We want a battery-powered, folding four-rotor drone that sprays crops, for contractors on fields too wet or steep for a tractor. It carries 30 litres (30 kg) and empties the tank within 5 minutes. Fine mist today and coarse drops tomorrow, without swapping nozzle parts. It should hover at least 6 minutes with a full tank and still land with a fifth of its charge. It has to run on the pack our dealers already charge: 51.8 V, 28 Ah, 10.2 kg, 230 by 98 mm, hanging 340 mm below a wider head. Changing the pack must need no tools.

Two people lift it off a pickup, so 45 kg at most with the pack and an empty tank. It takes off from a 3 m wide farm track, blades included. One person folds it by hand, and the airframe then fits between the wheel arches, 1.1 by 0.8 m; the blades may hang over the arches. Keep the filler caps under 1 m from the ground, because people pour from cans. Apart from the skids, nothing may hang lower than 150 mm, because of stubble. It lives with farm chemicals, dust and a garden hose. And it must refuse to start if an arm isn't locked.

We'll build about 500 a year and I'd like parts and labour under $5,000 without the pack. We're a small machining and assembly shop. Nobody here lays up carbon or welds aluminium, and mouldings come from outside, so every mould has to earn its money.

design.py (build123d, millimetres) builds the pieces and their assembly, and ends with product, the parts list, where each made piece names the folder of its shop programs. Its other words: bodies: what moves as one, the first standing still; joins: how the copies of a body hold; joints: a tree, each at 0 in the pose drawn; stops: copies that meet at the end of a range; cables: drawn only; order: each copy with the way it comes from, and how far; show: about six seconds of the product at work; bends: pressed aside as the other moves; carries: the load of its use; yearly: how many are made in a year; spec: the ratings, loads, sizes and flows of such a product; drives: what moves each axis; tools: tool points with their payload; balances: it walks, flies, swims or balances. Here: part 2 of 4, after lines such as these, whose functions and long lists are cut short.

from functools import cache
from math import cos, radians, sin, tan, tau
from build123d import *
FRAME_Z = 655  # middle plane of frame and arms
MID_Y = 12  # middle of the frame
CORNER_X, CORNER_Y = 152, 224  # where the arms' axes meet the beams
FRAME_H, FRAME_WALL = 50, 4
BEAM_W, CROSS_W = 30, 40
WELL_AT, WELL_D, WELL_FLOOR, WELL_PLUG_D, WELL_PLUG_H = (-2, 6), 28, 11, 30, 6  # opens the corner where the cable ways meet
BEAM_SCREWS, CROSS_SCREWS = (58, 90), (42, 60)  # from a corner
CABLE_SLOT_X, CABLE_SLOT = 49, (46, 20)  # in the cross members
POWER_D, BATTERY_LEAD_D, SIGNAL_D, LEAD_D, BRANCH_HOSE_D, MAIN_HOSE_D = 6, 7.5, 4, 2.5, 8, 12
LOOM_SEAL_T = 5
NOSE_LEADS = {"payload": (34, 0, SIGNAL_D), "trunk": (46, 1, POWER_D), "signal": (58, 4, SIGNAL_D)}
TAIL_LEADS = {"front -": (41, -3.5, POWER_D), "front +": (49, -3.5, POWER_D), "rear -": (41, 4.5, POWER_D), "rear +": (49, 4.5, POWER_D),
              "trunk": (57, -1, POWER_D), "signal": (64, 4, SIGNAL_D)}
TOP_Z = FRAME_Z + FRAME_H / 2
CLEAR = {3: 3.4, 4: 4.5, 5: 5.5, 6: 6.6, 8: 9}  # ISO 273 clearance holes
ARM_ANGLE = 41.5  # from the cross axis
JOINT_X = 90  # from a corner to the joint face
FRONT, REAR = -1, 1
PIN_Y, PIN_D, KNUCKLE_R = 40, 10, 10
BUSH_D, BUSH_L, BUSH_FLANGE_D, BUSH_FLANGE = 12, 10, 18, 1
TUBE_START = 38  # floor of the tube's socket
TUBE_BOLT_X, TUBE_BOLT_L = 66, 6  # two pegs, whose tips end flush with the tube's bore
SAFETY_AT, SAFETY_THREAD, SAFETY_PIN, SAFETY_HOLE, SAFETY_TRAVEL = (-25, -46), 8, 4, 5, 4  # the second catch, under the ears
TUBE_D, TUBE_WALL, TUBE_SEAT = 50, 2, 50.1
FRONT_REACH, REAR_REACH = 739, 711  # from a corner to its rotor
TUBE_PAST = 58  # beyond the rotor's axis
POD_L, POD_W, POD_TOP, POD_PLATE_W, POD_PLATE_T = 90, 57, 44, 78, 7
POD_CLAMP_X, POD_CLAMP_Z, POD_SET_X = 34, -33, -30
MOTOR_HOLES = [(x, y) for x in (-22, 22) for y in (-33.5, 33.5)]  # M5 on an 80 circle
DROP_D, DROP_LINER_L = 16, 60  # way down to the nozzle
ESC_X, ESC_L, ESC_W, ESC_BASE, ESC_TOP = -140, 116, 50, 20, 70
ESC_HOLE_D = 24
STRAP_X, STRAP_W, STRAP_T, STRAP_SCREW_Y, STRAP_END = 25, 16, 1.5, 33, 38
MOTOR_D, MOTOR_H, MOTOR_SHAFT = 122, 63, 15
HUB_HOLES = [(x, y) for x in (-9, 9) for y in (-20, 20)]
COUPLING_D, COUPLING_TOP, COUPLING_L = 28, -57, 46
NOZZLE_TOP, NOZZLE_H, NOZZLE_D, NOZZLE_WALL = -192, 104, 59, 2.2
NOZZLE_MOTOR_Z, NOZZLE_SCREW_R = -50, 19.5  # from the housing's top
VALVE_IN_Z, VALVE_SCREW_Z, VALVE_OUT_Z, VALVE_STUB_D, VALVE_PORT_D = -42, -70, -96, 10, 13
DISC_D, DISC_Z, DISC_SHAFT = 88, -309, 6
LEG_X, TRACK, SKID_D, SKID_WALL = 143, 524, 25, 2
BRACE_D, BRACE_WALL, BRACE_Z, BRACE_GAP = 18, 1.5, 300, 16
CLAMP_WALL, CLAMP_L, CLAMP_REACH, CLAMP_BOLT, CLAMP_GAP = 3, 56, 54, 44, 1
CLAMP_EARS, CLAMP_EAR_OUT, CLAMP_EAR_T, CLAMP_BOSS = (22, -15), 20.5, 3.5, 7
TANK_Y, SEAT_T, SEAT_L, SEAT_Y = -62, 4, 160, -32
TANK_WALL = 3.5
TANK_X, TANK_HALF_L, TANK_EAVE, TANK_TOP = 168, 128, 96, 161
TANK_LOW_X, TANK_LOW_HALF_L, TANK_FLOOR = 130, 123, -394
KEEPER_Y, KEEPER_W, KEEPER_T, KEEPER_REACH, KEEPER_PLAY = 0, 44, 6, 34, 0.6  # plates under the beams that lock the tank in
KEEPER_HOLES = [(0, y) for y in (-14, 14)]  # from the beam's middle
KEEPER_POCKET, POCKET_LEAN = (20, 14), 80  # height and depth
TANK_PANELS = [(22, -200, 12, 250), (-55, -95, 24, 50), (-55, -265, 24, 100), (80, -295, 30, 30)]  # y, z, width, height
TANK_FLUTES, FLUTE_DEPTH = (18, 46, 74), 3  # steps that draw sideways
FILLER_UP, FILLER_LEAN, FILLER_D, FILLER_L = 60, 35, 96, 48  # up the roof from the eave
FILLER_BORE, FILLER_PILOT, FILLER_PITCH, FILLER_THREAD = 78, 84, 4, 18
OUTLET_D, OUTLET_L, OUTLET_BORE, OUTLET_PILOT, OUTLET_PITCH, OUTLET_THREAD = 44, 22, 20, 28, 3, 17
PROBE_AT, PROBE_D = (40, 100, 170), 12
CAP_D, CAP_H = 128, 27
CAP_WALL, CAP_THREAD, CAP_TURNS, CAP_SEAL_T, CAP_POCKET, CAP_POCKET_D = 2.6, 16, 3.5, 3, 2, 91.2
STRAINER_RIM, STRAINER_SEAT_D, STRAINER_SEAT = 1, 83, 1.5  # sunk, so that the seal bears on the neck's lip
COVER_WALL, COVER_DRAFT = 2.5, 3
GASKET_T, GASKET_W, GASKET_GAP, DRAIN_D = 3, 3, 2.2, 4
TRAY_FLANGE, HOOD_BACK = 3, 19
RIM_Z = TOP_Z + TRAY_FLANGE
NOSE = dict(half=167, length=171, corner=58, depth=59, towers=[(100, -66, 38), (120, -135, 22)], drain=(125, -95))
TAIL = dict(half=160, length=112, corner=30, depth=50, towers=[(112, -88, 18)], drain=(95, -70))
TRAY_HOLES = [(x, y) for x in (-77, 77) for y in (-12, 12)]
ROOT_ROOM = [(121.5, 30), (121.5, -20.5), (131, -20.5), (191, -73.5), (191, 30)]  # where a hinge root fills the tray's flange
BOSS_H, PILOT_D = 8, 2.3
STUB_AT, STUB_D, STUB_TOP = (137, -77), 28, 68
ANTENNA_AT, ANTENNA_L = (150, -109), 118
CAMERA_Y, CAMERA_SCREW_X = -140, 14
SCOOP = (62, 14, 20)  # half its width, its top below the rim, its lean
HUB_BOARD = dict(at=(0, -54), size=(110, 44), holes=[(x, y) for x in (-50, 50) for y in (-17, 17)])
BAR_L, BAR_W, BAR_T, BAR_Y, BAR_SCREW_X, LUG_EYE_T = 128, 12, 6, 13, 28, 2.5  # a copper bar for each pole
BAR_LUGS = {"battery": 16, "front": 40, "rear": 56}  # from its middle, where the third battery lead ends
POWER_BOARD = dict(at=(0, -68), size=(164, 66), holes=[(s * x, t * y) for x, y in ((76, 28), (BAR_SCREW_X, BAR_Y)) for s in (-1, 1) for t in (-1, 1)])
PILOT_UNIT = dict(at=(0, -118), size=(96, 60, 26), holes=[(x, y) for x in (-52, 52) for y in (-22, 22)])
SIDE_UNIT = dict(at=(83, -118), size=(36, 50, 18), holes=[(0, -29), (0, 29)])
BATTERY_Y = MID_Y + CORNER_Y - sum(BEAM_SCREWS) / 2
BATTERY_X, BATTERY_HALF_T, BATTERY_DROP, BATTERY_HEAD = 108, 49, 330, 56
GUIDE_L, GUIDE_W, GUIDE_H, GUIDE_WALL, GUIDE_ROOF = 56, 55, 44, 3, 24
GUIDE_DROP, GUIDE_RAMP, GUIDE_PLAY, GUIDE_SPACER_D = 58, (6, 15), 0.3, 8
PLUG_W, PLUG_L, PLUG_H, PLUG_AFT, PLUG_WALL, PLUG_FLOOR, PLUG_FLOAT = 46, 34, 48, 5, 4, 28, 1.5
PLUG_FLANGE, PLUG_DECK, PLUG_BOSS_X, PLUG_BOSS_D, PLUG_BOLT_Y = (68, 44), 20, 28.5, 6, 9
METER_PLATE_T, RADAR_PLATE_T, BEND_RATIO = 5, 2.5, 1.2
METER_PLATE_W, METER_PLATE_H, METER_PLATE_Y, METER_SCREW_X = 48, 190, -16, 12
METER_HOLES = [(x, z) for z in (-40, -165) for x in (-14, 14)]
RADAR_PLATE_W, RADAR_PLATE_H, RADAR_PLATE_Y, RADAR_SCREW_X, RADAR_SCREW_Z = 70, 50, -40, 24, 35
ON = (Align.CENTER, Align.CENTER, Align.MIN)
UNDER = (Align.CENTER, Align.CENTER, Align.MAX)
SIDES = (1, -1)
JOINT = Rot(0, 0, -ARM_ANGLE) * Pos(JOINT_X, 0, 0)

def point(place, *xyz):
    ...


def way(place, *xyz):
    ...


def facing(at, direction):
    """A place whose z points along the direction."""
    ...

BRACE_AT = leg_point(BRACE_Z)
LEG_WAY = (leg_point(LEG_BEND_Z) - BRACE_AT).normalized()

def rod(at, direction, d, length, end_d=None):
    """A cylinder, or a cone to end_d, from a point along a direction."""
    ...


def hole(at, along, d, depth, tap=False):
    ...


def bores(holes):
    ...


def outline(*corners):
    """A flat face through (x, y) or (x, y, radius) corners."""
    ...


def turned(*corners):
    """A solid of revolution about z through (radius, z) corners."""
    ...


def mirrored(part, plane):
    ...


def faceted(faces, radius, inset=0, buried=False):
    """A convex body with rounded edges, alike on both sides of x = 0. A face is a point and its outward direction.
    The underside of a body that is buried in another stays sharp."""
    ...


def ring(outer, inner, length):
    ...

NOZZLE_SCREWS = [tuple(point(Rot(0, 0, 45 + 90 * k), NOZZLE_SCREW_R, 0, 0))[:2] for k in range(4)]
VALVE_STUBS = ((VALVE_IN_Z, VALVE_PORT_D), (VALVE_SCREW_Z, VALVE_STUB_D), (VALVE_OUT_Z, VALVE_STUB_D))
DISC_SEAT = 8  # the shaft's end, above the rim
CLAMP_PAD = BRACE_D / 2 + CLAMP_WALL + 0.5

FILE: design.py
CLAMP_LEG = Vector(-LEG_WAY.X, (1 - LEG_WAY.X ** 2) ** 0.5, 0)


def ear_point(along, out=CLAMP_EAR_OUT):
    return tuple(CLAMP_LEG * along + CLAMP_LEG.cross(Vector(0, 0, out)))[:2]


def clamp_ends(leg):
    """The three ends, with their draft."""
    return [Plane(origin=out * (reach - 0.1), z_dir=out + Vector(0, 0, 0.03))
            for out, reach in ((leg, CLAMP_L / 2), (-leg, CLAMP_L / 2), (Vector(1, 0, 0), CLAMP_REACH))]


@cache
def clamp_shell():
    """Half of the tee between leg and brace: the brace lies along x, the leg slants across it."""
    leg, (high, low) = CLAMP_LEG, CLAMP_EARS
    with BuildPart() as half:
        add(rod(leg * -CLAMP_L / 2, leg, SKID_D + 2 * CLAMP_WALL, CLAMP_L))
        add(rod((0, 0, 0), (1, 0, 0), BRACE_D + 2 * CLAMP_WALL, CLAMP_REACH))
        add(rod((CLAMP_BOLT, 0, 0), (0, 0, 1), 11, CLAMP_PAD, 10))
        gusset = outline(ear_point(-27, 0), ear_point(-27, 15), (*ear_point(low - 3, 27), 5), ear_point(5, 36), (*ear_point(27.5, 26), 4), ear_point(27.5, 0))
        extrude(gusset, CLAMP_EAR_T, dir=(0, 0, 1), taper=2)
        add(rod(leg * -CLAMP_L, leg, SKID_D, 2 * CLAMP_L), mode=Mode.SUBTRACT)
        add(rod((0, 0, 0), (1, 0, 0), BRACE_D, CLAMP_REACH), mode=Mode.SUBTRACT)
        split(bisect_by=Plane.XY.offset(CLAMP_GAP / 2))
        for end in clamp_ends(leg):
            split(bisect_by=end, keep=Keep.BOTTOM)
        with Locations((CLAMP_BOLT, 0)):
            Hole(CLEAR[4] / 2)
    return half.part


def make_left_clamp_half():
    with BuildPart() as half:
        add(clamp_shell())
        for x, y in map(ear_point, CLAMP_EARS):  # bosses for the tapping screws
            add(rod((x, y, CLAMP_EAR_T), (0, 0, 1), 7.8, CLAMP_BOSS, 7.2))
            add(rod((x, y, 0), (0, 0, 1), 2.9, CLAMP_EAR_T + CLAMP_BOSS, 2.65), mode=Mode.SUBTRACT)
    return half.part


def make_right_clamp_half():
    with BuildPart() as half:
        add(clamp_shell())
        with Locations(*[ear_point(at) for at in CLAMP_EARS]):
            Hole(2)
    return mirrored(half.part, Plane.XZ)


# ---------------------------------------------------------------- tank

def filler(side):
    """The middle of a filler neck's lip."""
    return Pos(side * TANK_X, 0, TANK_EAVE) * Rot(0, side * FILLER_LEAN, 0) * Pos(-side * FILLER_UP, 0, FILLER_L)


def recess(plane, width, height, depth, inset, lean=35):
    """A sunken panel with leaning flanks, on a plane that faces outward."""
    grow = 2 * inset * tan(radians(lean / 2))
    flare = 2 * (depth + 2) / tan(radians(lean))
    with BuildPart() as panel:
        with BuildSketch(plane.offset(-depth - inset)):
            Rectangle(width + grow, height + grow)
        with BuildSketch(plane.offset(2 - inset)):
            Rectangle(width + grow + flare, height + grow + flare)
        loft(ruled=True)
    return panel.part


@cache
def tank_body(inset=0):
    x, y, low_x, low_y, floor = TANK_X, TANK_HALF_L, TANK_LOW_X, TANK_LOW_HALF_L, TANK_FLOOR
    roof = (sin(radians(FILLER_LEAN)), 0, cos(radians(FILLER_LEAN)))
    up, down, out, ahead, back = (0, 0, 1), (0, 0, -1), (1, 0, 0), (0, -1, 0), (0, 1, 0)
    with BuildPart() as tank:
        add(faceted([((x, 0, 0), out), ((0, -y, 0), ahead), ((0, y, 0), back), ((0, 0, 0), down), ((0, 0, TANK_TOP), up),
                     ((x, 0, TANK_EAVE), roof)], 9, inset))
        add(faceted([((low_x, 0, 0), out), ((0, -low_y, 0), ahead), ((0, low_y, 0), back), ((0, 0, 40), up), ((0, 0, floor), down),
                     ((low_x, 36 - low_y, 0), (1, -1, 0)), ((low_x, 0, floor + 48), (0.7, 0, -1))], 12, inset))
        add(faceted([((x - 3, 0, 0), out), ((0, 74, 160), (0, -1, 0.3)), ((0, y - 2, 0), back), ((0, 0, 60), down),  # rear ridge
                     ((0, 0, PROBE_AT[2]), up), ((x - 3, 0, 142), roof)], 9, inset))
        add(faceted([((63, 0, 172), (1, 0, 1)), ((0, -28, 172), (0, -1, 1)), ((0, 28, 172), (0, 1, 1)), ((0, 0, 172), up),  # ridge between the necks
                     ((0, 0, 130), down)], 9, inset, buried=True))
        add(faceted([((low_x, 0, -SEAT_T), (1, 0, -1)), ((low_x, 36 - low_y, -SEAT_T), (1, -1, -1.4)),  # bevel under the shoulders
                     ((0, -low_y, 0), ahead), ((0, low_y, 0), back), ((0, 0, 34), up), ((0, 0, -30), down)], 12, inset))
        add([recess(Plane((side * low_x, at_y, at_z), back, (side, 0, 0)), width, height, 5, inset)
             for side in SIDES for at_y, at_z, width, height in TANK_PANELS], mode=Mode.SUBTRACT)
        height, depth = KEEPER_POCKET
        pocket_z = height / 2 - SEAT_T - FRAME_H - KEEPER_T - KEEPER_PLAY / 2
        add([recess(Plane((side * low_x, KEEPER_Y - TANK_Y, pocket_z), back, (side, 0, 0)), KEEPER_W + KEEPER_PLAY, height, depth, inset, POCKET_LEAN)
             for side in SIDES], mode=Mode.SUBTRACT)
        for k, at_x in enumerate(TANK_FLUTES):
            add([recess(Plane((side * (at_x + 100), k * FLUTE_DEPTH - low_y, -240 - 15 * k), out, ahead), 200, 400, FLUTE_DEPTH, inset)
                 for side in SIDES], mode=Mode.SUBTRACT)
        add(recess(Plane((0, -y, 104), out, ahead), 130, 56, 0.7, inset), mode=Mode.SUBTRACT)
        add(recess(Plane((0, -y, 138), out, ahead), 2 * x, 8, 6, inset), mode=Mode.SUBTRACT)  # the hand hold runs out sideways
    return tank.part


def tank_holes():
    mouths = [hole(point(filler(side), 0, 0, -FILLER_L), way(filler(side), 0, 0, -1), FILLER_PILOT, 24) for side in SIDES]
    return mouths + [hole(PROBE_AT, (0, 0, -1), PROBE_D, 8), hole((0, 0, TANK_FLOOR), (0, 0, 1), OUTLET_PILOT, 12)]


def make_tank():
    with BuildPart() as tank:
        add(tank_body())
        add(tank_body(TANK_WALL), mode=Mode.SUBTRACT)
        add(bores(tank_holes()), mode=Mode.SUBTRACT)
    return tank.part


def tank_neck(d, length, bore, pilot, pitch):
    with BuildPart() as neck:  # spin-welded into the tank's wall
        add(turned((bore / 2, 0), (bore / 2, -length - 3), (pilot / 2 - 0.1, -length - 3), (pilot / 2 - 0.1, -length), (d / 2, -length),
                   (d / 2, -pitch / 2), ((d - pitch) / 2, 0)))
    return neck.part


def make_filler_neck():
    with BuildPart() as neck:
        add(tank_neck(FILLER_D, FILLER_L, FILLER_BORE, FILLER_PILOT, FILLER_PITCH))
        Cylinder(STRAINER_SEAT_D / 2, STRAINER_SEAT, align=UNDER, mode=Mode.SUBTRACT)
    return neck.part


def make_outlet_neck():
    return tank_neck(OUTLET_D, OUTLET_L, OUTLET_BORE, OUTLET_PILOT, OUTLET_PITCH)


def cap_room():
    return rod((0, 0, CAP_WALL - CAP_H), (0, 0, 1), CAP_D - 4 - 2 * CAP_WALL, CAP_H - CAP_WALL, CAP_D - 5.5 - 2 * CAP_WALL)


@cache
def cap_moulding():
    """A ribbed grip skirt round a threaded one. z = 0 is the face that presses the seal."""
    bottom, skirt, neck = CAP_WALL - CAP_H, CAP_D / 2 - 2, FILLER_D / 2
    with BuildPart() as cap:
        add(turned((0, bottom), (skirt, bottom), (skirt - 0.8, CAP_WALL, 1.5), (0, CAP_WALL)))
        add([rod(point(Rot(0, 0, a), skirt - 6.5, 0, bottom), (0, 0, 1), 17, CAP_H - 1.6, 15.6) for a in range(10, 360, 20)])
        add(cap_room(), mode=Mode.SUBTRACT)
        add(turned((CAP_POCKET_D / 2, 0), (CAP_POCKET_D / 2 + 0.15, -CAP_THREAD), (neck + 3, -CAP_THREAD), (neck + 3.15, 0)))
    return cap.part


def make_filler_cap():
    with BuildPart() as cap:
        add(cap_moulding())
        with Locations((0, 0, -CAP_POCKET)):
            Cylinder(FILLER_D / 2, CAP_THREAD, align=UNDER, mode=Mode.SUBTRACT)
    return cap.part


def make_cap_seal():
    return ring(CAP_POCKET_D + 0.8, FILLER_BORE, CAP_SEAL_T)  # oversize, so that it stays in its pocket


def make_tank_seat():
    """A rubber angle over the beam's inner top edge."""
    with BuildPart() as seat:
        with BuildSketch():
            add(outline((0, SEAT_T), (SEAT_T, 0), (BEAM_W, 0), (BEAM_W, SEAT_T), (SEAT_T, SEAT_T), (SEAT_T, BEAM_W), (0, BEAM_W)))
        extrude(amount=SEAT_L / 2, both=True)
    return seat.part


def make_tank_keeper():
    """Its tongue lies in a pocket of the tank's side, and holds the tank down and fore and aft."""
    half = KEEPER_W / 2
    with BuildPart() as keeper:
        with BuildSketch():
            add(outline((-KEEPER_REACH, -half, 3), (BEAM_W / 2 - 3, -half, 6), (BEAM_W / 2 - 3, half, 6), (-KEEPER_REACH, half, 3)))
            with Locations(*KEEPER_HOLES):
                Circle(CLEAR[4] / 2, mode=Mode.SUBTRACT)
        extrude(amount=KEEPER_T)
    return keeper.part


# ---------------------------------------------------------------- hood, rear cover and their trays

def hood_plan(inset=0):
    x, front, rear, corner = NOSE["half"] - inset, inset - NOSE["length"], HOOD_BACK - inset, NOSE["corner"] - inset
    return outline((-x, front, corner), (x, front, corner), (x, rear, 18 - inset), (-x, rear, 18 - inset))


def rear_plan(inset=0):
    x, rear, front, corner = TAIL["half"] - inset, inset - TAIL["length"], 21 - inset, TAIL["corner"] - inset
    shift = inset * tan(radians(22.5))
    return outline((-x, rear, corner), (x, rear, corner), (x, -27 - shift, 16 - inset), (112 - shift, front, 16 - inset),
                   (shift - 112, front, 16 - inset), (-x, -27 - shift, 16 - inset))


def skirt(plan, roof, radius, inset):
    """A drafted wall on a plan, closed by a sloping roof with a rounded edge."""
    with BuildPart() as body:
        extrude(plan, 90, dir=(0, 0, 1), taper=COVER_DRAFT)
        split(bisect_by=roof.offset(-inset), keep=Keep.BOTTOM)
        fillet(body.faces().filter_by(lambda f: f.normal_at().Z > 0.9).edges(), radius - inset)
    return body.part


@cache
def hood_body(inset=0):
    with BuildPart() as hood:
        add(skirt(hood_plan(inset), Plane(origin=(0, 19, 76), z_dir=(0, -0.23, 1)), 12, inset))
        add(faceted([((0, 0, 108), (0, 0, 1)), ((0, -34, 108), (0, -0.64, 1)), ((66, -34, 108), (0.56, -0.47, 0.68)),  # crown
                     ((0, -12, 108), (0, 1, 0.4)), ((0, 19, 69), (0, 0.23, -1))], 9, inset, buried=True))
    return hood.part


def plug_recess(inset):
    """A walled step in the rear cover, open to the front, in which the battery's plug meets its socket."""
    width, length = PLUG_FLANGE
    with BuildPart() as step:
        with BuildSketch(Plane.XY.offset(PLUG_DECK + COVER_WALL - inset)):
            RectangleRounded(width + 2 * inset, length + 2 * (PLUG_AFT + 6 + inset), 6 + inset)
        extrude(amount=60, taper=-1.5)
    return step.part


@cache
def rear_body(inset=0):
    with BuildPart() as cover:
        add(skirt(rear_plan(inset), Plane(origin=(0, 21, 52), z_dir=(0, -0.13, 1)), 9, inset))
        add(faceted([((0, 0, 58), (0, -0.1, 1)), ((92, 0, 58), (0.7, -0.1, 1)), ((0, -74, 50), (0, -0.7, 1)), ((0, 2, 58), (0, 1, 0.6)),  # crown
                     ((0, 21, 45), (0, 0.13, -1))], 9, inset, buried=True))
        for side in SIDES:  # antenna stubs
            add(Pos(side * STUB_AT[0], STUB_AT[1]) * turned((0, 20), (STUB_D / 2 + 1 - inset, 20), (STUB_D / 2 - 0.7 - inset, STUB_TOP - inset, 4 - inset),
                                                            (0, STUB_TOP - inset)))
        add(plug_recess(inset), mode=Mode.SUBTRACT)
    return cover.part


def towers(end):
    return [(side * x, y, z) for x, y, z in end["towers"] for side in SIDES]


def cover_shell(body, end):
    """A cover's wall, with a boss over each of its tray's towers."""
    with BuildPart() as cover:
        add(body())
        add(body(COVER_WALL), mode=Mode.SUBTRACT)
        for at in towers(end):
            add(rod(at, (0, 0, 1), 5.8, 40, 6.6) & body(COVER_WALL / 2))
            add(rod(at, (0, 0, 1), PILOT_D + 0.1, 14, PILOT_D - 0.2), mode=Mode.SUBTRACT)
    return cover.part


def make_hood():
    return cover_shell(hood_body, NOSE)


def make_rear_cover():
    with BuildPart() as cover:
        add(cover_shell(rear_body, TAIL))
        with BuildSketch(), Locations((0, -PLUG_AFT)):
            RectangleRounded(PLUG_W + 1, PLUG_L + 1, 2)
            with GridLocations(2 * PLUG_BOSS_X, 1, 2, 1):
                Circle(CLEAR[3] / 2)
        extrude(amount=PLUG_H, mode=Mode.SUBTRACT)
    return cover.part


def gasket(plan):
    with BuildPart() as strip:
        with BuildSketch():
            add(plan())
            add(plan(GASKET_W), mode=Mode.SUBTRACT)
        extrude(amount=GASKET_T)
    return strip.part


def make_hood_gasket():
    return gasket(hood_plan)


def make_rear_gasket():
    return gasket(rear_plan)


def make_socket_gasket():
    with BuildPart() as frame:
        with BuildSketch():
            RectangleRounded(*PLUG_FLANGE, 4)
            RectangleRounded(PLUG_W, PLUG_L, 2, mode=Mode.SUBTRACT)
            with GridLocations(2 * PLUG_BOSS_X, 1, 2, 1):
                Circle(PLUG_BOSS_D / 2, mode=Mode.SUBTRACT)
        extrude(amount=GASKET_T)
    return frame.part


def loom_seal(leads):
    """It plugs a slot in the floor of a bay, and keeps the leads off its edges."""
    with BuildPart() as seal:
        with BuildSketch():
            SlotOverall(*[size + 2 for size in CABLE_SLOT])
            for x, y, d in leads.values():
                with Locations((x - CABLE_SLOT_X, -y)):
                    Circle(d / 2, mode=Mode.SUBTRACT)
        extrude(amount=LOOM_SEAL_T / 2, both=True)
    return seal.part


def make_front_loom_seal():
    return loom_seal(NOSE_LEADS)


def make_rear_loom_seal():
    return loom_seal(TAIL_LEADS)


def latch_wall(side):
    """The tray's wall beside a hinge root, clear of the latch."""
    across = way(JOINT, 0, 1, 0)
    at = across * -58 + Vector(CORNER_X, 0, 0)
    return Plane(origin=(side * at.X, at.Y, 0), z_dir=(side * across.X, across.Y, -0.03))


def camera_scoop(inset):
    """The nose is cut back over the camera, between two slanting flanks."""
    half, top, lean = SCOOP
    edge = (half, -NOSE["length"], -top)
    return faceted([(edge, (0, cos(radians(lean)), sin(radians(lean)))), (edge, (1, 0.8, 1)), ((0, edge[1] - 20, 0), (0, -1, 0)),
                    ((0, 0, -NOSE["depth"] - 20), (0, 0, -1))], 0, -inset)


def tray_body(plan, end, inset=0):
    with BuildPart() as tray:
        extrude(plan(inset), end["depth"] - inset, dir=(0, 0, -1), taper=COVER_DRAFT)
        for wall in (latch_wall(1), latch_wall(-1), Plane(origin=(0, -CROSS_W / 2 - 0.2, 0), z_dir=(0, 1, -0.02))):
            split(bisect_by=wall.offset(-inset), keep=Keep.BOTTOM)
        fillet(tray.faces().sort_by(Axis.Z)[0].edges(), 6 - inset)
        if end is NOSE:
            add(camera_scoop(inset), mode=Mode.SUBTRACT)
    return tray.part


def unit_holes(unit, side=1):
    return [(side * unit["at"][0] + x, unit["at"][1] + y) for x, y in unit["holes"]]


def tower_wells(end):
    return [rod((x, y, -end["depth"]), (0, 0, 1), 12, z + GASKET_GAP + end["depth"] - COVER_WALL, 8.4) for x, y, z in towers(end)]


def tray_shell(plan, end, bosses):
    """A tray with its flange, screw towers and bosses. z = 0 is the rim."""
    floor = COVER_WALL - end["depth"]
    with BuildPart() as tray:
        add(tray_body(plan, end))
        with BuildSketch():
            add(plan(0.3))
            for side in SIDES:
                add(outline(*[(side * x, y) for x, y in ROOT_ROOM]), mode=Mode.SUBTRACT)
                with Locations(*[(side * (CORNER_X - x), 0) for x in CROSS_SCREWS]):
                    Circle(5.5, mode=Mode.SUBTRACT)
            with Locations((CABLE_SLOT_X, 0), (-CABLE_SLOT_X, 0)):
                SlotOverall(*CABLE_SLOT, mode=Mode.SUBTRACT)
            with Locations(*TRAY_HOLES):
                Circle(CLEAR[4] / 2, mode=Mode.SUBTRACT)
        extrude(amount=-TRAY_FLANGE)
        add(tray_body(plan, end, COVER_WALL), mode=Mode.SUBTRACT)
        for x, y, z in towers(end):
            height = z + GASKET_GAP + end["depth"]
            add(rod((x, y, floor - 1), (0, 0, 1), 16, height - COVER_WALL + 1, 12.4))
            add(rod((x, y, 0), (0, 0, 1), CLEAR[3], height), mode=Mode.SUBTRACT)
        add(tower_wells(end), mode=Mode.SUBTRACT)
        add([rod((side * end["drain"][0], end["drain"][1], floor), (0, 0, -1), DRAIN_D, COVER_WALL) for side in SIDES], mode=Mode.SUBTRACT)
        add([rod((x, y, floor), (0, 0, 1), 6.4, BOSS_H, 6) for x, y in bosses])
        add([rod((x, y, floor - 0.5), (0, 0, 1), PILOT_D, BOSS_H + 1) for x, y in bosses], mode=Mode.SUBTRACT)
    return tray.part


def make_nose_tray():
    bosses = unit_holes(HUB_BOARD) + unit_holes(PILOT_UNIT) + unit_holes(SIDE_UNIT) + unit_holes(SIDE_UNIT, -1)
    through = [(side * ANTENNA_AT[0], ANTENNA_AT[1], CLEAR[6]) for side in SIDES]
    through += [(side * CAMERA_SCREW_X, CAMERA_Y, CLEAR[3]) for side in SIDES] + [(0, CAMERA_Y, 8)]
    with BuildPart() as tray:
        add(tray_shell(hood_plan, NOSE, bosses))
        add([rod((x, y, -NOSE["depth"]), (0, 0, 1), d, COVER_WALL) for x, y, d in through], mode=Mode.SUBTRACT)
    return tray.part


def make_rear_tray():
    with BuildPart() as tray:
        add(tray_shell(rear_plan, TAIL, unit_holes(POWER_BOARD)))
        with Locations((0, PLUG_BOLT_Y), (0, -PLUG_BOLT_Y)):
            Hole(CLEAR[4] / 2)
    return tray.part


BOARD_T = 2


def bare_board(unit):
    with BuildPart() as board:
        with BuildSketch():
            Rectangle(*unit["size"])
            with Locations(*unit["holes"]):
                Circle(1.6, mode=Mode.SUBTRACT)
        extrude(amount=BOARD_T)
    return board.part


def make_distribution_board():
    return bare_board(POWER_BOARD)


def make_hub_board():
    return bare_board(HUB_BOARD)


LUG_PLACES = [0, *[side * x for x in BAR_LUGS.values() for side in SIDES]]


def bar_holes():
    return [hole((x, 0, 0), (0, 0, 1), 5, BAR_T, tap=True) for x in LUG_PLACES] + [hole((side * BAR_SCREW_X, 0, 0), (0, 0, 1), CLEAR[3], BAR_T) for side in SIDES]


def make_bus_bar():
    """Fed in the middle, each half carries 100 A in hover and 240 A for seconds: 1.4 and 3.3 A a square millimetre."""
    with BuildPart() as bar:
        Box(BAR_L, BAR_W, BAR_T, align=ON)
        add(bores(bar_holes()), mode=Mode.SUBTRACT)
    return bar.part


# ---------------------------------------------------------------- guides and brackets

GUIDE_X = BATTERY_X + GUIDE_PLAY
GUIDE_HOLES = [(end * (BEAM_SCREWS[1] - BEAM_SCREWS[0]) / 2, CORNER_X - GUIDE_X) for end in SIDES]


def guide_holes():
    return [hole((x, 0, z), (0, 1, 0), GUIDE_SPACER_D + 0.3, GUIDE_WALL + 1) for x, z in GUIDE_HOLES]


def guide_body(inset=0):
    """The sliding face lies on z = 0, y is up. Face and flanks fall away at the top, as a funnel for the pack."""
    half, (back, down) = GUIDE_L / 2, GUIDE_RAMP
    knee, draft = GUIDE_H - down, -0.01
    return faceted([((0, 0, 0), (0, 0, -1)), ((0, knee, 0), (0, back, -down)), ((half, 0, 0), (1, 0, draft)), ((half, knee, 0), (1, back / down, draft)),
                    ((0, GUIDE_H, 2 * back), (0, 1, draft)), ((0, -GUIDE_DROP, 0), (0, -1, draft)), ((0, 0, GUIDE_W + inset), (0, 0, 1))], 0, inset)


def guide_room():
    """The hollow side, with all that lies beyond the cheeks and round the beam."""
    beam = CORNER_X - BEAM_W / 2 - GUIDE_X
    with BuildPart() as room:
        add(guide_body(GUIDE_WALL))
        extrude(Plane.YZ * outline((-0.3, 0), (GUIDE_WALL + 0.4, 0), (GUIDE_WALL - 0.15, GUIDE_W), (0.25, GUIDE_W)), GUIDE_L, both=True, mode=Mode.SUBTRACT)  # foot
        for corners in (((-2 * GUIDE_DROP, beam), (0, beam), (0.26, GUIDE_W), (-2 * GUIDE_DROP, GUIDE_W)),
                        ((2 * GUIDE_H, GUIDE_ROOF), (GUIDE_H - 4, GUIDE_ROOF), (8, GUIDE_W), (2 * GUIDE_H, GUIDE_W))):
            extrude(Plane.YZ * outline(*corners), GUIDE_L, both=True)
    return room.part


def guide_moulding():
    with BuildPart() as guide:
        add(guide_body())
        add(guide_room(), mode=Mode.SUBTRACT)
    return guide.part


def make_battery_guide():
    with BuildPart() as guide:
        add(guide_moulding())
        add(bores(guide_holes()), mode=Mode.SUBTRACT)
    return guide.part


def angle_plate(width, thick, heel, toe, rise):
    """A bent plate whose foot lies on z = 0 from y = toe to the heel, where it turns up (or down) by rise."""
    t, radius = thick if rise > 0 else -thick, BEND_RATIO * thick
    with BuildPart() as plate:
        with BuildSketch(Plane.YZ):
            add(outline((toe, 0), (toe, t), (heel + thick, t, radius), (heel + thick, rise), (heel, rise), (heel, 0, radius + thick)))
        extrude(amount=width / 2, both=True)
    return plate.part


BRACKET_TOE = 14


def meter_foot_holes():
    return [hole((side * METER_SCREW_X, 0, 0), (0, 0, -1), CLEAR[4], METER_PLATE_T) for side in SIDES]


def make_meter_bracket():
    with BuildPart() as bracket:
        add(angle_plate(METER_PLATE_W, METER_PLATE_T, METER_PLATE_Y - METER_PLATE_T, BRACKET_TOE, -METER_PLATE_H))
        add([rod((x, 0, z), (0, -1, 0), CLEAR[4], 30) for x, z in METER_HOLES], mode=Mode.SUBTRACT)
        add(bores(meter_foot_holes()), mode=Mode.SUBTRACT)
    return bracket.part


def make_radar_bracket():
    with BuildPart() as bracket:
        add(angle_plate(RADAR_PLATE_W, RADAR_PLATE_T, RADAR_PLATE_Y, BRACKET_TOE, RADAR_PLATE_H))
        add([rod((side * RADAR_SCREW_X, 0, RADAR_SCREW_Z), (0, -1, 0), CLEAR[4], 50) for side in SIDES], mode=Mode.SUBTRACT)
        with Locations((RADAR_SCREW_X, 0), (-RADAR_SCREW_X, 0)):
            Hole(CLEAR[4] / 2)
    return bracket.part


# ---------------------------------------------------------------- standard parts

HEADS = {"ISO4762": {4: (7, 4, 3), 5: (8.5, 5, 4), 8: (13, 8, 6)}, "ISO7380": {3: (5.7, 1.65, 2), 4: (7.6, 2.2, 2.5), 5: (9.5, 2.75, 3), 8: (14, 4.4, 5)},
         "TAPPING": {2.9: (5.5, 2.4, 2), 3.5: (6.6, 2.9, 2.5)}}  # diameter, height, key
NUTS = {4: (7, 3.2, 5), 5: (8, 4.7, 6.2), 6: (10, 5.2, 7), 8: (13, 6.8, 9.2)}  # across flats, hexagon's height, height

THIN_NUT, WASHER_T = (10, 3, 3), 1.6


def make_screw(standard, d, length):
    head_d, head_h, key = HEADS[standard][d]
    crown = [(head_d / 2, 0.9 * head_h), (0.45 * head_d, head_h)] if standard == "ISO4762" else \
        [(head_d / 2, 0.15 * head_h), (0.42 * head_d, 0.6 * head_h), (0.24 * head_d, head_h)]
    with BuildPart() as screw:
        add(turned((0, -length), (0.38 * d, -length), (d / 2, 0.12 * d - length), (d / 2, 0), (head_d / 2, 0), *crown, (0, head_h)))
        with BuildSketch(Plane.XY.offset(head_h)):
            RegularPolygon(key / 2, 6, major_radius=False)
        extrude(amount=-0.55 * head_h, mode=Mode.SUBTRACT)
    return screw.part


SHOULDER_SCREWS = {8: (13, 5.5, 4, 6, 11), 10: (16, 7, 5, 8, 13)}  # ISO 7379: head's diameter and height, key, thread and its length


def make_shoulder_screw(d, length):
    """z = 0 is the shoulder's end."""
    head_d, head_h, key, thread_d, thread_l = SHOULDER_SCREWS[d]
    shank, tip, top = d / 2 - 0.01, thread_d / 2, length + head_h
    with BuildPart() as screw:
        add(turned((0, -thread_l), (tip - 0.6, -thread_l), (tip, 0.6 - thread_l), (tip, -1.6), (0.77 * tip, -1.6), (0.77 * tip, 0), (shank - 0.3, 0),
                   (shank, 0.3), (shank, length), (head_d / 2, length), (head_d / 2, top - 0.5), (head_d / 2 - 0.5, top), (0, top)))
        with BuildSketch(Plane.XY.offset(top)):
            RegularPolygon(key / 2, 6, major_radius=False)
        extrude(amount=-0.6 * head_h, mode=Mode.SUBTRACT)
    return screw.part


PLUNGER_THREAD, PLUNGER_HEX, PLUNGER_KNOB = 7.4, (10, 13), (18, 14)


def make_plunger_body():
    with BuildPart() as body:
        Cylinder(SAFETY_THREAD / 2, PLUNGER_THREAD, align=UNDER)
        with BuildSketch():
            RegularPolygon(PLUNGER_HEX[0] / 2, 6, major_radius=False)
        extrude(amount=PLUNGER_HEX[1])
        Hole(SAFETY_PIN / 2 + 0.03)
    return body.part


def make_plunger_pin():
    pin, tip, low, knob = SAFETY_PIN / 2, -PLUNGER_THREAD - SAFETY_TRAVEL, PLUNGER_HEX[1] + 0.1, PLUNGER_KNOB[0] / 2
    top = low + PLUNGER_KNOB[1]
    with BuildPart() as plunger:
        add(turned((0, tip), (pin - 0.3, tip), (pin, tip + 0.3), (pin, low), (5, low), (5, top - 8), (knob, top - 5), (knob, top, 3), (0, top)))
    return plunger.part


def make_well_plug():
    with BuildPart() as plug:
        Cylinder(WELL_PLUG_D / 2 + 0.3, WELL_PLUG_H, align=ON)
        chamfer(plug.edges().sort_by(Axis.Z)[0], 0.5)
        Cylinder(WELL_PLUG_D / 2 - 2, WELL_PLUG_H - 1.5, align=ON, mode=Mode.SUBTRACT)
    return plug.part


def make_set_screw():
    with BuildPart() as screw:
        Cylinder(2.5, 20, align=UNDER)
        with BuildSketch():
            RegularPolygon(1.25, 6, major_radius=False)
        extrude(amount=-3, mode=Mode.SUBTRACT)
    return screw.part


def make_nut(d, sizes=None):
    flats, hexagon, height = sizes or NUTS[d]
    with BuildPart() as nut:
        with BuildSketch():
            RegularPolygon(flats / 2, 6, major_radius=False)
        extrude(amount=hexagon)
        Cylinder(0.45 * flats, height, align=ON)
        Hole(d / 2)
    return nut.part


def make_plug(d, length):
    with BuildPart() as plug:
        Cylinder(d / 2, length, align=ON)
        chamfer(plug.edges().filter_by(GeomType.CIRCLE), d / 20)
    return plug.part


def make_hinge_bush():
    with BuildPart() as bush:
        Cylinder(BUSH_FLANGE_D / 2, BUSH_FLANGE, align=ON)
        Cylinder(BUSH_D / 2, BUSH_L - BUSH_FLANGE, align=UNDER)
        Hole(PIN_D / 2 + 0.01)
    return bush.part


def make_hose_grommet():
    length, width = CABLE_SLOT
    with BuildPart() as grommet:
        for grow, start, height in ((0, 0, FRAME_WALL), (3, 0, -1.5), (1.4, FRAME_WALL, 1)):  # waist, flange, lip
            with BuildSketch(Plane.XY.offset(start)):
                SlotOverall(length + grow, width + grow)
                SlotOverall(length - 3, width - 3, mode=Mode.SUBTRACT)
            extrude(amount=height)
    return grommet.part


OUTLET_RING = (25, 2.5)


def make_outlet_ring():
    with BuildPart() as seal:
        Torus(sum(OUTLET_RING) / 2, OUTLET_RING[1] / 2)
    return seal.part


# ---------------------------------------------------------------- bought units

def make_arm_tube(reach):
    """Roll-wrapped carbon tube, cut and drilled to order. The origin is on the rotor's axis."""
    start = JOINT_X + TUBE_START - reach
    with BuildPart() as tube:
        with BuildSketch(Plane.YZ.offset(start)):
            Circle(TUBE_D / 2)
            Circle(TUBE_D / 2 - TUBE_WALL, mode=Mode.SUBTRACT)
        extrude(amount=TUBE_PAST - start)
        add([rod((JOINT_X + TUBE_BOLT_X - reach, -TUBE_D, 0), (0, 1, 0), 5.2, 2 * TUBE_D), rod((0, 0, 0), (0, 0, -1), DROP_D + 2, TUBE_D),
             rod((POD_SET_X, 0, 0), (0, 0, 1), 5.2, TUBE_D), rod((ESC_X, 0, 0), (0, 0, 1), ESC_HOLE_D, TUBE_D)], mode=Mode.SUBTRACT)
    return tube.part


MOTOR_FOOT_D, MOTOR_FOOT_T, MOTOR_BEARINGS, STACK_Z, STACK_H, STATOR_D = 92, 10, (2, 39), 21, 18, 111


def make_motor_base():
    with BuildPart() as base:
        Cylinder(MOTOR_FOOT_D / 2, MOTOR_FOOT_T, align=ON)
        Cylinder(19, 48, align=ON)
        with BuildSketch(Plane.XY.offset(STACK_Z)):  # spoked carrier of the stator
            Circle(40)
            Circle(37, mode=Mode.SUBTRACT)
            with PolarLocations(27, 6):
                Rectangle(22, 3)
        extrude(amount=STACK_H)
        add(turned((0, 0), (16, 0), (16, 11), (14, 11), (14, 39), (16, 39), (16, 48), (0, 48)), mode=Mode.SUBTRACT)
        add([rod((x, y, 0), (0, 0, 1), 5, MOTOR_FOOT_T) for x, y in MOTOR_HOLES], mode=Mode.SUBTRACT)
    return base.part


def make_motor_stator():
    with BuildPart() as stator:
        with BuildSketch(Plane.XY.offset(STACK_Z)):
            Circle(44)
            with PolarLocations(STATOR_D / 2 - 6.6, 36):
                Rectangle(13, 6)
            Circle(40, mode=Mode.SUBTRACT)
        extrude(amount=STACK_H)
    return stator.part


def make_magnet_ring():
    with BuildPart() as magnets:
        add(turned((58.5, 12), (MOTOR_D / 2 - 1, 12), (MOTOR_D / 2, 14), (MOTOR_D / 2, 46), (58.5, 46), (58.5, STACK_Z + STACK_H),
                   (STATOR_D / 2 + 0.5, STACK_Z + STACK_H), (STATOR_D / 2 + 0.5, STACK_Z), (58.5, STACK_Z)))
    return magnets.part


def make_motor_bell():
    rim, shaft = MOTOR_D / 2, MOTOR_SHAFT / 2 - 0.02
    with BuildPart() as bell:
        add(turned((0, 0.8), (9.5, 0.8), (9.5, 1.9), (shaft, 1.9), (shaft, 48.1), (10, 48.1), (10, 53), (27, 53), (30, 58), (rim - 4, 55), (rim - 4, 46),
                   (rim, 46), (rim, 57), (30, MOTOR_H - 2), (29, MOTOR_H), (shaft, MOTOR_H), (shaft, MOTOR_H + 6), (0, MOTOR_H + 6)))
        with BuildSketch(Plane.XY.offset(50)), PolarLocations(rim - 1, 18):  # vents over the edge
            SlotOverall(15, 10, rotation=90)
        extrude(amount=MOTOR_H, mode=Mode.SUBTRACT)
        with Locations(*HUB_HOLES):
            Hole(2.5)
    return bell.part


ESC_NOSE = 76  # where the phase leads leave
STRAP_HOLES = [(end * STRAP_X, side * STRAP_SCREW_Y) for end in SIDES for side in SIDES]


def make_motor_controller():
    with BuildPart() as unit:
        with BuildSketch(Plane.XY.offset(ESC_BASE)):
            RectangleRounded(ESC_L, ESC_W, 6)
        extrude(amount=ESC_TOP - ESC_BASE - 10)
        with BuildSketch(Plane.XY.offset(ESC_TOP - 10)):  # pin fins, end rib and plain block
            with Locations((-22, 0)), GridLocations(7, 9.5, 8, 5):
                Rectangle(3.5, 5)
            with Locations((-54, 0)):
                Rectangle(4, 42)
            with Locations((26, 0)):
                RectangleRounded(36, 44, 3)
        extrude(amount=10)
        for start, length, width, top in ((50, 8, 48, ESC_TOP), (58, ESC_NOSE - 58, 40, ESC_TOP - 4), (64, 8, 46, ESC_TOP), (ESC_NOSE, 18.5, 40, POD_TOP)):
            with BuildSketch(Plane.YZ.offset(start)), Locations((0, ESC_BASE)):  # ribbed shroud over the phase leads
                RectangleRounded(width, top - ESC_BASE, 7, align=(Align.CENTER, Align.MIN))
            extrude(amount=length)
        with BuildSketch(Plane.XY.offset(ESC_BASE)), Locations((STRAP_X, 0), (-STRAP_X, 0)):
            SlotOverall(2 * STRAP_END, 13, rotation=90)
        extrude(amount=9)
        add([rod((x, y, ESC_BASE), (0, 0, 1), 3, 9) for x, y in STRAP_HOLES], mode=Mode.SUBTRACT)
        add(rod((-ESC_L, 0, 0), (1, 0, 0), TUBE_D, 2 * ESC_L), mode=Mode.SUBTRACT)
    return unit.part


def make_tube_grommet():
    with BuildPart() as grommet:
        add(ring(ESC_HOLE_D - 0.1, ESC_HOLE_D - 2.6, TUBE_D))
        add(Pos(-TUBE_D, 0, 0) * Rot(0, 90, 0) * ring(TUBE_D, TUBE_D - 2 * TUBE_WALL - 2, 2 * TUBE_D), mode=Mode.INTERSECT)
    return grommet.part


def make_ear_clamp():
    """As crimped."""
    bore = COUPLING_D - 0.4
    with BuildPart() as clamp:
        with BuildSketch():
            Circle(bore / 2 + 0.6)
            with Locations((bore / 2 + 1, 0)):
                RectangleRounded(4, 7, 1)
            Circle(bore / 2, mode=Mode.SUBTRACT)
        extrude(amount=3.5, both=True)
    return clamp.part


NOZZLE_MOTOR_D = 48
SHAFT_END = DISC_Z + DISC_SEAT - NOZZLE_TOP - NOZZLE_MOTOR_Z
VALVE_X, VALVE_D = -39, 18


def make_nozzle_motor():
    half = NOZZLE_MOTOR_D / 2
    with BuildPart() as motor:
        add(turned((0, 0), (half, 0), (half, -38, 2), (10, -38), (10, -51), (3.05, -51), (3.05, -34.1), (14, -34.1), (14, -9.9), (0, -9.9)))
        add([rod((x, y, 0), (0, 0, -1), 3, 7) for x, y in NOZZLE_SCREWS], mode=Mode.SUBTRACT)
        add(rod((-half, 0, VALVE_SCREW_Z - NOZZLE_MOTOR_Z), (1, 0, 0), 3, 8), mode=Mode.SUBTRACT)
    return motor.part


def make_nozzle_rotor():
    with BuildPart() as rotor:
        add(turned((0, -10), (13.5, -10), (13.5, -34), (DISC_SHAFT / 2, -34), (DISC_SHAFT / 2, SHAFT_END), (1.5, SHAFT_END), (1.5, SHAFT_END + 8), (0, SHAFT_END + 8)))
        with Locations((DISC_SHAFT - 0.5, 0, SHAFT_END)):
            Box(DISC_SHAFT, DISC_SHAFT, 7, align=ON, mode=Mode.SUBTRACT)
    return rotor.part


def make_check_valve():
    """It stands beside the nozzle housing; inlet, spout and the foot that bears on the motor reach through the wall."""
    with BuildPart() as valve:
        add(Pos(VALVE_X, 0, 0) * turned((0, -102), (VALVE_D / 2, -102, 2), (VALVE_D / 2, -32, 3), (5, -32), (5, -22), (6, -22), (6, -14, 2), (0, -14)))
        add([rod((VALVE_X, 0, z), (1, 0, 0), d, length) for (z, d), length in zip(VALVE_STUBS, (14, -VALVE_X - NOZZLE_MOTOR_D / 2, 25))])
        add([rod((VALVE_X, 0, z), (-1, 0, 0), 14, 12) for z in (VALVE_IN_Z - 4, VALVE_OUT_Z + 6)])
        add(rod((VALVE_X, 0, VALVE_IN_Z), (1, 0, 0), BRANCH_HOSE_D, 14), mode=Mode.SUBTRACT)  # push-in port for 8 mm tube, ISO 14743
        add([rod((VALVE_X - 6, 0, z), (1, 0, 0), 6, 29) for z in (VALVE_IN_Z, VALVE_OUT_Z)], mode=Mode.SUBTRACT)
        add([rod((VALVE_X - 3, side * 4.2, VALVE_OUT_Z - 2), (0, 0, 1), 4.6, VALVE_IN_Z - VALVE_OUT_Z + 4) for side in SIDES], mode=Mode.SUBTRACT)
        add(rod((VALVE_X + 20, 0, VALVE_OUT_Z), (0, 0, -1), 5, VALVE_STUB_D), mode=Mode.SUBTRACT)  # the spout opens down into the disc's eye
        add(rod((VALVE_X - VALVE_D, 0, VALVE_SCREW_Z), (1, 0, 0), 3.2, 2 * VALVE_D), mode=Mode.SUBTRACT)
    return valve.part


def make_strainer():
    rim = STRAINER_SEAT_D / 2 - 0.5
    with BuildPart() as strainer:
        add(turned((0, -70), (30, -70), (37, 0), (rim, 0), (rim, STRAINER_RIM), (36.2, STRAINER_RIM), (29.2, -69.2), (0, -69.2)))
        with GridLocations(9, 9, 5, 5):  # the mesh
            Hole(3)
    return strainer.part


def make_level_probe():
    with BuildPart() as probe:
        add(turned((0, -540), (4, -540), (5, -538), (5, 2), (13, 2), (13, 10, 4), (0, 10)))
    return probe.part


def make_probe_grommet():
    waist = PROBE_D / 2
    with BuildPart() as grommet:
        add(turned((4.8, -9), (waist - 0.3, -9), (waist + 0.7, -TANK_WALL), (waist, -TANK_WALL), (waist, 0), (10, 0), (10, 2), (4.8, 2)))
    return grommet.part


TEE_Z, TEE_HALF, PUMP_THREAD, PUMP_PORT = -26, 35, 32, (0, -48, 15)


def make_outlet_tee():
    groove = sum(OUTLET_RING) / 2
    with BuildPart() as tee:
        add(turned((0, TEE_Z), (20, TEE_Z), (20, -5), (27, -5), (27, 16), (OUTLET_D / 2, 16), (OUTLET_D / 2, 0), (groove + 1.6, 0), (groove + 1.6, -2),
                   (groove - 1.6, -2), (groove - 1.6, 0), (0, 0)))
        add(rod((-TEE_HALF, 0, TEE_Z), (1, 0, 0), 41, 2 * TEE_HALF))
        add(rod((0, 0, TEE_Z), (0, -1, 0), 36, 44))  # filter bowl
        add(rod((-TEE_HALF, 0, TEE_Z), (1, 0, 0), PUMP_THREAD, 2 * TEE_HALF), mode=Mode.SUBTRACT)
        add(rod((0, 0, TEE_Z), (0, 0, 1), OUTLET_BORE, -TEE_Z), mode=Mode.SUBTRACT)
    return tee.part


def make_pump():
    with BuildPart() as pump:
        add(turned((9, -12), (PUMP_THREAD / 2, -12), (PUMP_THREAD / 2, 0), (24, 0), (24, 4), (29, 4, 2), (29, 28, 2), (25, 28), (25, 78), (27, 78), (27, 94, 6),
                   (0, 94), (0, 84.1), (12.05, 84.1), (12.05, 35.9), (4.05, 35.9), (4.05, 22), (24, 22), (24, 8), (9, 8)))
        add(rod(PUMP_PORT, (0, 1, 0), 14, 22))
        add(rod(PUMP_PORT, (0, 1, 0), 9, 30), mode=Mode.SUBTRACT)
    return pump.part


def make_pump_impeller():
    with BuildPart() as impeller:
        add(turned((0, 18), (21, 18), (21, 21), (4, 21), (4, 36), (12, 36), (12, 84), (0, 84)))
        with BuildSketch(Plane.XY.offset(18)), PolarLocations(13.5, 6):
            Rectangle(13, 2, rotation=30)
        extrude(amount=-8)
    return impeller.part


METER_PORT_X, METER_PORT_Y, METER_HALF_H = 20, -40, 40
SPLITTER_PORTS = (12, 26)


def make_flow_meter():
    with BuildPart() as meter:
        with BuildSketch(Plane.XZ):
            RectangleRounded(76, 56, 8)
        extrude(amount=54)
        with BuildSketch(Plane.XZ.offset(54)), Locations((METER_PORT_X, 0), (-METER_PORT_X, 0)):
            RegularPolygon(19, 12)
        extrude(amount=14)
        with BuildSketch(Plane.XZ.offset(68)), Locations((METER_PORT_X, 0), (-METER_PORT_X, 0)):  # spoked covers
            Circle(15)
            Circle(5, mode=Mode.SUBTRACT)
            with PolarLocations(10, 3, 90):
                Rectangle(12, 2.5, mode=Mode.SUBTRACT)
        extrude(amount=-2, mode=Mode.SUBTRACT)
        with BuildSketch(Plane.XZ):
            SlotOverall(110, 16)
        extrude(amount=8)
        for d, mode in ((22, Mode.ADD), (9, Mode.SUBTRACT)):
            add([rod((side * METER_PORT_X, METER_PORT_Y, -METER_HALF_H), (0, 0, 1), d, 2 * METER_HALF_H) for side in SIDES], mode=mode)
        add([rod((x, 0, 0), (0, -1, 0), 4, 8) for x, _ in METER_HOLES[:2]], mode=Mode.SUBTRACT)
    return meter.part


def make_hose_splitter():
    with BuildPart() as splitter:
        add(turned((0, -10), (4.5, -10), (4.5, 0), (9, 0), (9, 35, 3), (0, 35)))
        add([rod((0, 0, z), (1, 0, 0), 13, 13) for z in SPLITTER_PORTS])
        add(rod((0, 0, -10), (0, 0, 1), 7, 41), mode=Mode.SUBTRACT)
        add([rod((0, 0, z), (1, 0, 0), 6, 13) for z in SPLITTER_PORTS], mode=Mode.SUBTRACT)
    return splitter.part


DRIVER = (76, 44, 64)


def make_pump_driver():
    width, depth, height = DRIVER
    with BuildPart() as driver:
        with BuildSketch(Plane.XZ), Locations((0, -12)):
            RectangleRounded(width, height, 5)
        extrude(amount=depth + 16)
        with Locations((0, -18, -12)), GridLocations(width, 9, 2, 4):  # cooling grooves
            Box(12, 4, height, mode=Mode.SUBTRACT)
        add([rod((x, 0, 0), (0, -1, 0), 4, 8) for x, _ in METER_HOLES[:2]], mode=Mode.SUBTRACT)
    return driver.part


def make_obstacle_radar():
    with BuildPart() as radar:
        with BuildSketch(Plane.XZ), Locations((0, -14)):
            RectangleRounded(78, 100, 10)
        extrude(amount=36, taper=4)
        chamfer(radar.faces().sort_by(Axis.Y)[0].edges(), 5)
        add([rod((side * RADAR_SCREW_X, 0, 0), (0, -1, 0), 4, 8) for side in SIDES], mode=Mode.SUBTRACT)
    return radar.part


def make_terrain_radar():
    with BuildPart() as radar:
        Box(64, 24, 16, align=UNDER)
        with BuildSketch(Plane.XY.offset(-16)), Locations((0, 4)):
            RectangleRounded(80, 76, 5)
        extrude(amount=-22)
        add([rod((side * RADAR_SCREW_X, 0, 0), (0, 0, -1), 4, 12) for side in SIDES], mode=Mode.SUBTRACT)
    return radar.part


def make_camera():
    face = Plane(origin=(0, -2, -24), x_dir=(1, 0, 0), z_dir=(0, -1, -0.2))
    with BuildPart() as camera:
        Box(40, 14, 10, align=UNDER)
        with BuildSketch(face):
            SlotOverall(88, 40)
        extrude(amount=26)
        fillet(camera.faces().sort_by(Axis(face.origin, face.z_dir))[-1].edges(), 4)
        with BuildSketch(face.offset(26)), Locations((26, 0), (-26, 0)):  # lamps
            Circle(11)
        extrude(amount=-3, taper=40, mode=Mode.SUBTRACT)
        add(face.location * turned((0, 26), (11, 26), (10, 33), (7, 33), (6, 31), (0, 32)))
        add([rod((side * CAMERA_SCREW_X, 0, 0), (0, 0, -1), 3, 8) for side in SIDES], mode=Mode.SUBTRACT)
    return camera.part


def make_rod_antenna():
    with BuildPart() as antenna:
        add(turned((0, 8), (3, 8), (3, 0), (5.5, 0), (5.5, -10), (3.5, -14), (3.5, -ANTENNA_L, 2), (0, -ANTENNA_L)))
    return antenna.part


HELIX_L = 30


def make_helix_antenna():
    with BuildPart() as antenna:
        add(turned((0, 0), (10.7, 0, 2), (11.7, -HELIX_L), (0, -HELIX_L)))
    return antenna.part


LUG_T = 3


def make_module(unit, fins):
    length, width, height = unit["size"]
    with BuildPart() as module:
        with BuildSketch():
            RectangleRounded(length, width, 4)
        extrude(amount=height)
        with BuildSketch(), Locations(*unit["holes"]):
            RectangleRounded(10, 10, 2)
            Circle(1.7, mode=Mode.SUBTRACT)
        extrude(amount=LUG_T)
        with Locations((0, 0, height)), GridLocations(6, 1, fins, 1):
            Box(3, width, 8, mode=Mode.SUBTRACT)
    return module.part


POLE_X, POLE_T, POLE_W, TAG_W, TAG_Z = 13, 3, 16, 20, 7
CUP = (PLUG_W - 2 * PLUG_WALL, PLUG_L - 2 * PLUG_WALL)
HOOK_W, HOOK_BITE, HOOK_DROP, HOOK_ROOT = 26, 2, 6, 26  # the pack's latch
PLUG_Y, PLUG_Z = MID_Y + CORNER_Y + PLUG_AFT - BATTERY_Y, TRAY_FLANGE + PLUG_H - GUIDE_H  # the socket's mouth, as the pack sees it
HOOK_Y = PLUG_Y + PLUG_L / 2 + PLUG_FLOAT


def make_socket_contact():
    """A blade for one pole. Its tag lies in the socket's rear wall, under the cover."""
    with BuildPart() as contact:
        with Locations((0, 0, TAG_Z)):
            Box(POLE_T, POLE_W, PLUG_H - 4 - TAG_Z, align=ON)
        chamfer(contact.edges().group_by(Axis.Z)[-1], 1)
        with Locations((0, PLUG_L / 2, TAG_Z)):
            Box(POLE_W, (PLUG_L + POLE_W) / 2, POLE_T, align=(Align.CENTER, Align.MAX, Align.CENTER))
            Box(TAG_W, POLE_T, 8, align=(Align.CENTER, Align.MAX, Align.CENTER))
    return contact.part


def socket_contacts():
    return [Pos(side * POLE_X, 0, 0) * make_socket_contact() for side in SIDES]


def make_socket_cushion():
    """The soft floor seals the blades, lets them follow the plug, and has a fin between the poles."""
    with BuildPart() as cushion:
        with Locations((0, 0, PLUG_FLOOR)):
            Box(*CUP, PLUG_FLOOR - 10, align=UNDER)
            Box(3, CUP[1], 10, align=ON)
        add(socket_contacts(), mode=Mode.SUBTRACT)
    return cushion.part


def make_battery_socket():
    with BuildPart() as socket:
        with BuildSketch():
            RectangleRounded(PLUG_W, PLUG_L, 2)
        extrude(amount=PLUG_H)
        Box(2 * CABLE_SLOT_X - CABLE_SLOT[0] - 1, PLUG_L, PLUG_DECK, align=ON)
        with BuildSketch(Plane.XY.offset(PLUG_DECK)):
            RectangleRounded(*PLUG_FLANGE, 4)
        extrude(amount=-6)
        with Locations((0, 0, 10)):
            Box(*CUP, PLUG_H, align=ON, mode=Mode.SUBTRACT)
        chamfer(socket.faces().sort_by(Axis.Z)[-1].inner_wires()[0].edges(), 1.5)
        with Locations((0, 0, PLUG_FLOOR)):  # a drain for each pole
            Box(PLUG_W, 12, 4, align=ON, mode=Mode.SUBTRACT)
        with Locations((0, PLUG_L / 2, PLUG_H - HOOK_DROP)):  # notch for the pack's latch
            Box(HOOK_W + 2 * PLUG_FLOAT, 2 * HOOK_BITE + 2, 7, align=UNDER, mode=Mode.SUBTRACT)
        for side in SIDES:
            add(rod((side * PLUG_BOSS_X, 0, PLUG_DECK), (0, 0, 1), PLUG_BOSS_D, GASKET_GAP))
            add([rod((side * PLUG_BOSS_X, 0, PLUG_DECK + GASKET_GAP), (0, 0, -1), 3, 7), rod((0, side * PLUG_BOLT_Y - PLUG_AFT, 0), (0, 0, 1), 4, 8)], mode=Mode.SUBTRACT)
        add(socket_contacts(), mode=Mode.SUBTRACT)
    return socket.part


def make_battery():
    """z = 0 is the underside of its head, which rests on the guides."""
    x, y, channel, hook = BATTERY_X, BATTERY_HALF_T, GUIDE_L / 2 + GUIDE_PLAY, PLUG_Z - HOOK_DROP - 0.2
    with BuildPart() as battery:
        with BuildSketch():
            Rectangle(2 * x, 2 * y - 6)
            with GridLocations(2 * x - 16, y + channel, 2, 2):  # corner rails
                RectangleRounded(30, y - channel, 2)
            with GridLocations(2 * x, 24, 2, 2):
                Rectangle(6, 8, mode=Mode.SUBTRACT)
            with GridLocations(36, 2 * y - 6, 5, 2):
                Rectangle(14, 4, mode=Mode.SUBTRACT)
        extrude(amount=-BATTERY_DROP)
        with BuildSketch(Plane.XY.offset(-BATTERY_DROP)), GridLocations(2 * x - 23, y + channel, 2, 2):  # tapered feet
            RectangleRounded(22, y - channel - 1, 4)
        extrude(amount=-8, taper=20)
        add(faceted([((x + 14, 0, 0), (1, 0, 0)), ((0, y + 1, 0), (0, 1, 0)), ((0, -y - 1, 0), (0, -1, 0)), ((0, 0, 0), (0, 0, -1)),
                     ((0, 0, 24), (0, 0, 1))], 2))
        with BuildSketch(Plane.XY.offset(24)):
            RectangleRounded(2 * x + 8, 2 * y - 6, 10)
        extrude(amount=BATTERY_HEAD - 24, taper=5)
        with BuildSketch(Plane.XZ):  # handle
            add(outline((-80, BATTERY_HEAD), (80, BATTERY_HEAD), (66, BATTERY_HEAD + 22, 8), (-66, BATTERY_HEAD + 22, 8)))
        extrude(amount=12, both=True)
        with Locations((0, 0, BATTERY_HEAD - 4)):
            Box(104, 64, 28, mode=Mode.SUBTRACT)
        with Locations((x + 4, 14, 42), (-x - 4, 14, 42)):  # button and level lights
            Box(10, 20, 10, mode=Mode.SUBTRACT)
        with BuildSketch(Plane.YZ):  # nose
            add(outline((y - 8, PLUG_Z + 1), (HOOK_Y - 4, PLUG_Z + 1), (HOOK_Y - 4, HOOK_ROOT + 2), (y - 8, HOOK_ROOT + 10)))
        extrude(amount=PLUG_W / 2 - 1, both=True)
        with Locations((0, PLUG_Y, PLUG_Z + 1)):  # plug
            Box(*[size - 2 * PLUG_FLOAT for size in CUP], 18, align=UNDER)
            with Locations((POLE_X, 0, -3), (-POLE_X, 0, -3)):
                Box(POLE_T, POLE_W + 2 * PLUG_FLOAT, 15, align=UNDER, mode=Mode.SUBTRACT)
            with Locations((0, 0, -9)):
                Box(3 + 2 * PLUG_FLOAT, CUP[1], 9, align=UNDER, mode=Mode.SUBTRACT)
        chamfer([edge for edge in battery.edges() if abs(edge.center().Z - PLUG_Z + 17) < 0.01 and edge.center().Y > y + 2], 0.8)
        with BuildSketch(Plane.YZ):  # rocking latch: a thumb on its top lifts the hook
            add(outline((HOOK_Y - 4, HOOK_ROOT + 1), (HOOK_Y - 4, HOOK_ROOT - 1), (HOOK_Y, HOOK_ROOT - 1), (HOOK_Y, hook), (HOOK_Y - PLUG_FLOAT - HOOK_BITE, hook),
                        (HOOK_Y, hook - 6), (HOOK_Y + 3, hook - 6), (HOOK_Y + 3, HOOK_ROOT + 24, 1), (HOOK_Y, HOOK_ROOT + 24, 1), (HOOK_Y, HOOK_ROOT + 1)))
        extrude(amount=HOOK_W / 2, both=True)
    return battery.part


# ---------------------------------------------------------------- where each copy stands, in the order of assembly

# Every screw in a tapped metal hole is set with medium threadlocker
PLACES, BODIES, ORDER, JOINS = {}, {"frame": []}, [], []
JOINTS, STOPS, DRIVES, BENDS, CABLES = [], [], [], [], []
UP, DOWN = Vector(0, 0, 1), Vector(0, 0, -1)
OVER, AROUND = Rot(180, 0, 0), Rot(0, 0, 180)


def xyz(vector):
    return [round(v, 4) for v in vector]


def stand(piece, place, body="frame"):
    PLACES.setdefault(piece, []).append(place)
    name = f"{piece}-{len(PLACES[piece])}"
    BODIES.setdefault(body, []).append(name)
    return name


def bring(names, come_from, travel):
    ORDER.append({"put": names, "from": xyz(come_from), "travel": travel})


def fit(piece, place, body="frame", side=(0, 0, 1), travel=40):
    """Places a copy, which comes from that side in its own axes."""
    name = stand(piece, place, body)
    bring([name], way(place, *side), travel)
    return name


def fasten(piece, place, seats, outward, body="frame", travel=25):
    """Screws or nuts on their seats, with the heads outward."""
    names = [stand(piece, place * facing(seat, outward), body) for seat in seats]
    bring(names, way(place, *outward), travel)
    return names


def built_aside(name, first, come_from, travel):
    """The steps from the first on are done on the bench, and go in as one."""
    ORDER[first:] = [{"group": name, "steps": ORDER[first:]}]
    bring(["@" + name], come_from, travel)


def hinge(name, on, moves, place, **more):
    JOINTS.append({"name": name, "type": "hinge", "on": on, "moves": moves, "at": xyz(place.position), "axis": xyz(way(place, 0, 0, 1)), **more})


FRAME = Pos(0, MID_Y, FRAME_Z)
CORNERS = {"front left": (1, FRONT), "front right": (-1, FRONT), "rear left": (1, REAR), "rear right": (-1, REAR)}
HANDS = ((1, "left"), (-1, "right"))
LABELS = {corner: label for label, corner in CORNERS.items()}
NOSE_AT, TAIL_AT = Pos(0, MID_Y - CORNER_Y, RIM_Z), Pos(0, MID_Y + CORNER_Y, RIM_Z) * AROUND
TANK_AT = Pos(0, TANK_Y, TOP_Z + SEAT_T)
PLUG_AT = TAIL_AT * AROUND * Pos(0, PLUG_AFT, 0)
TEE_AT = TANK_AT * Pos(0, 0, TANK_FLOOR - OUTLET_L)
METER_PLATE = FRAME * Pos(0, -CORNER_Y, -FRAME_H / 2)
DRIVER_AT, METER_AT = (METER_PLATE * Pos(0, METER_PLATE_Y - METER_PLATE_T, z) for _, z in METER_HOLES[::2])
RADAR_PLATE = Pos(0, MID_Y - BRACE_AT.Y, BRACE_Z + BRACE_D / 2)
ROOTS, LINERS = {}, {}


def arm_axes(side, end):
    """At a corner of the frame: x along the arm, z up."""
    return FRAME * Pos(side * CORNER_X, end * CORNER_Y, 0) * Rot(0, 0, end * (90 - side * (90 - ARM_ANGLE)))


def pod_axes(side, end):
    return arm_axes(side, end) * Pos(FRONT_REACH if end == FRONT else REAR_REACH, 0, 0)
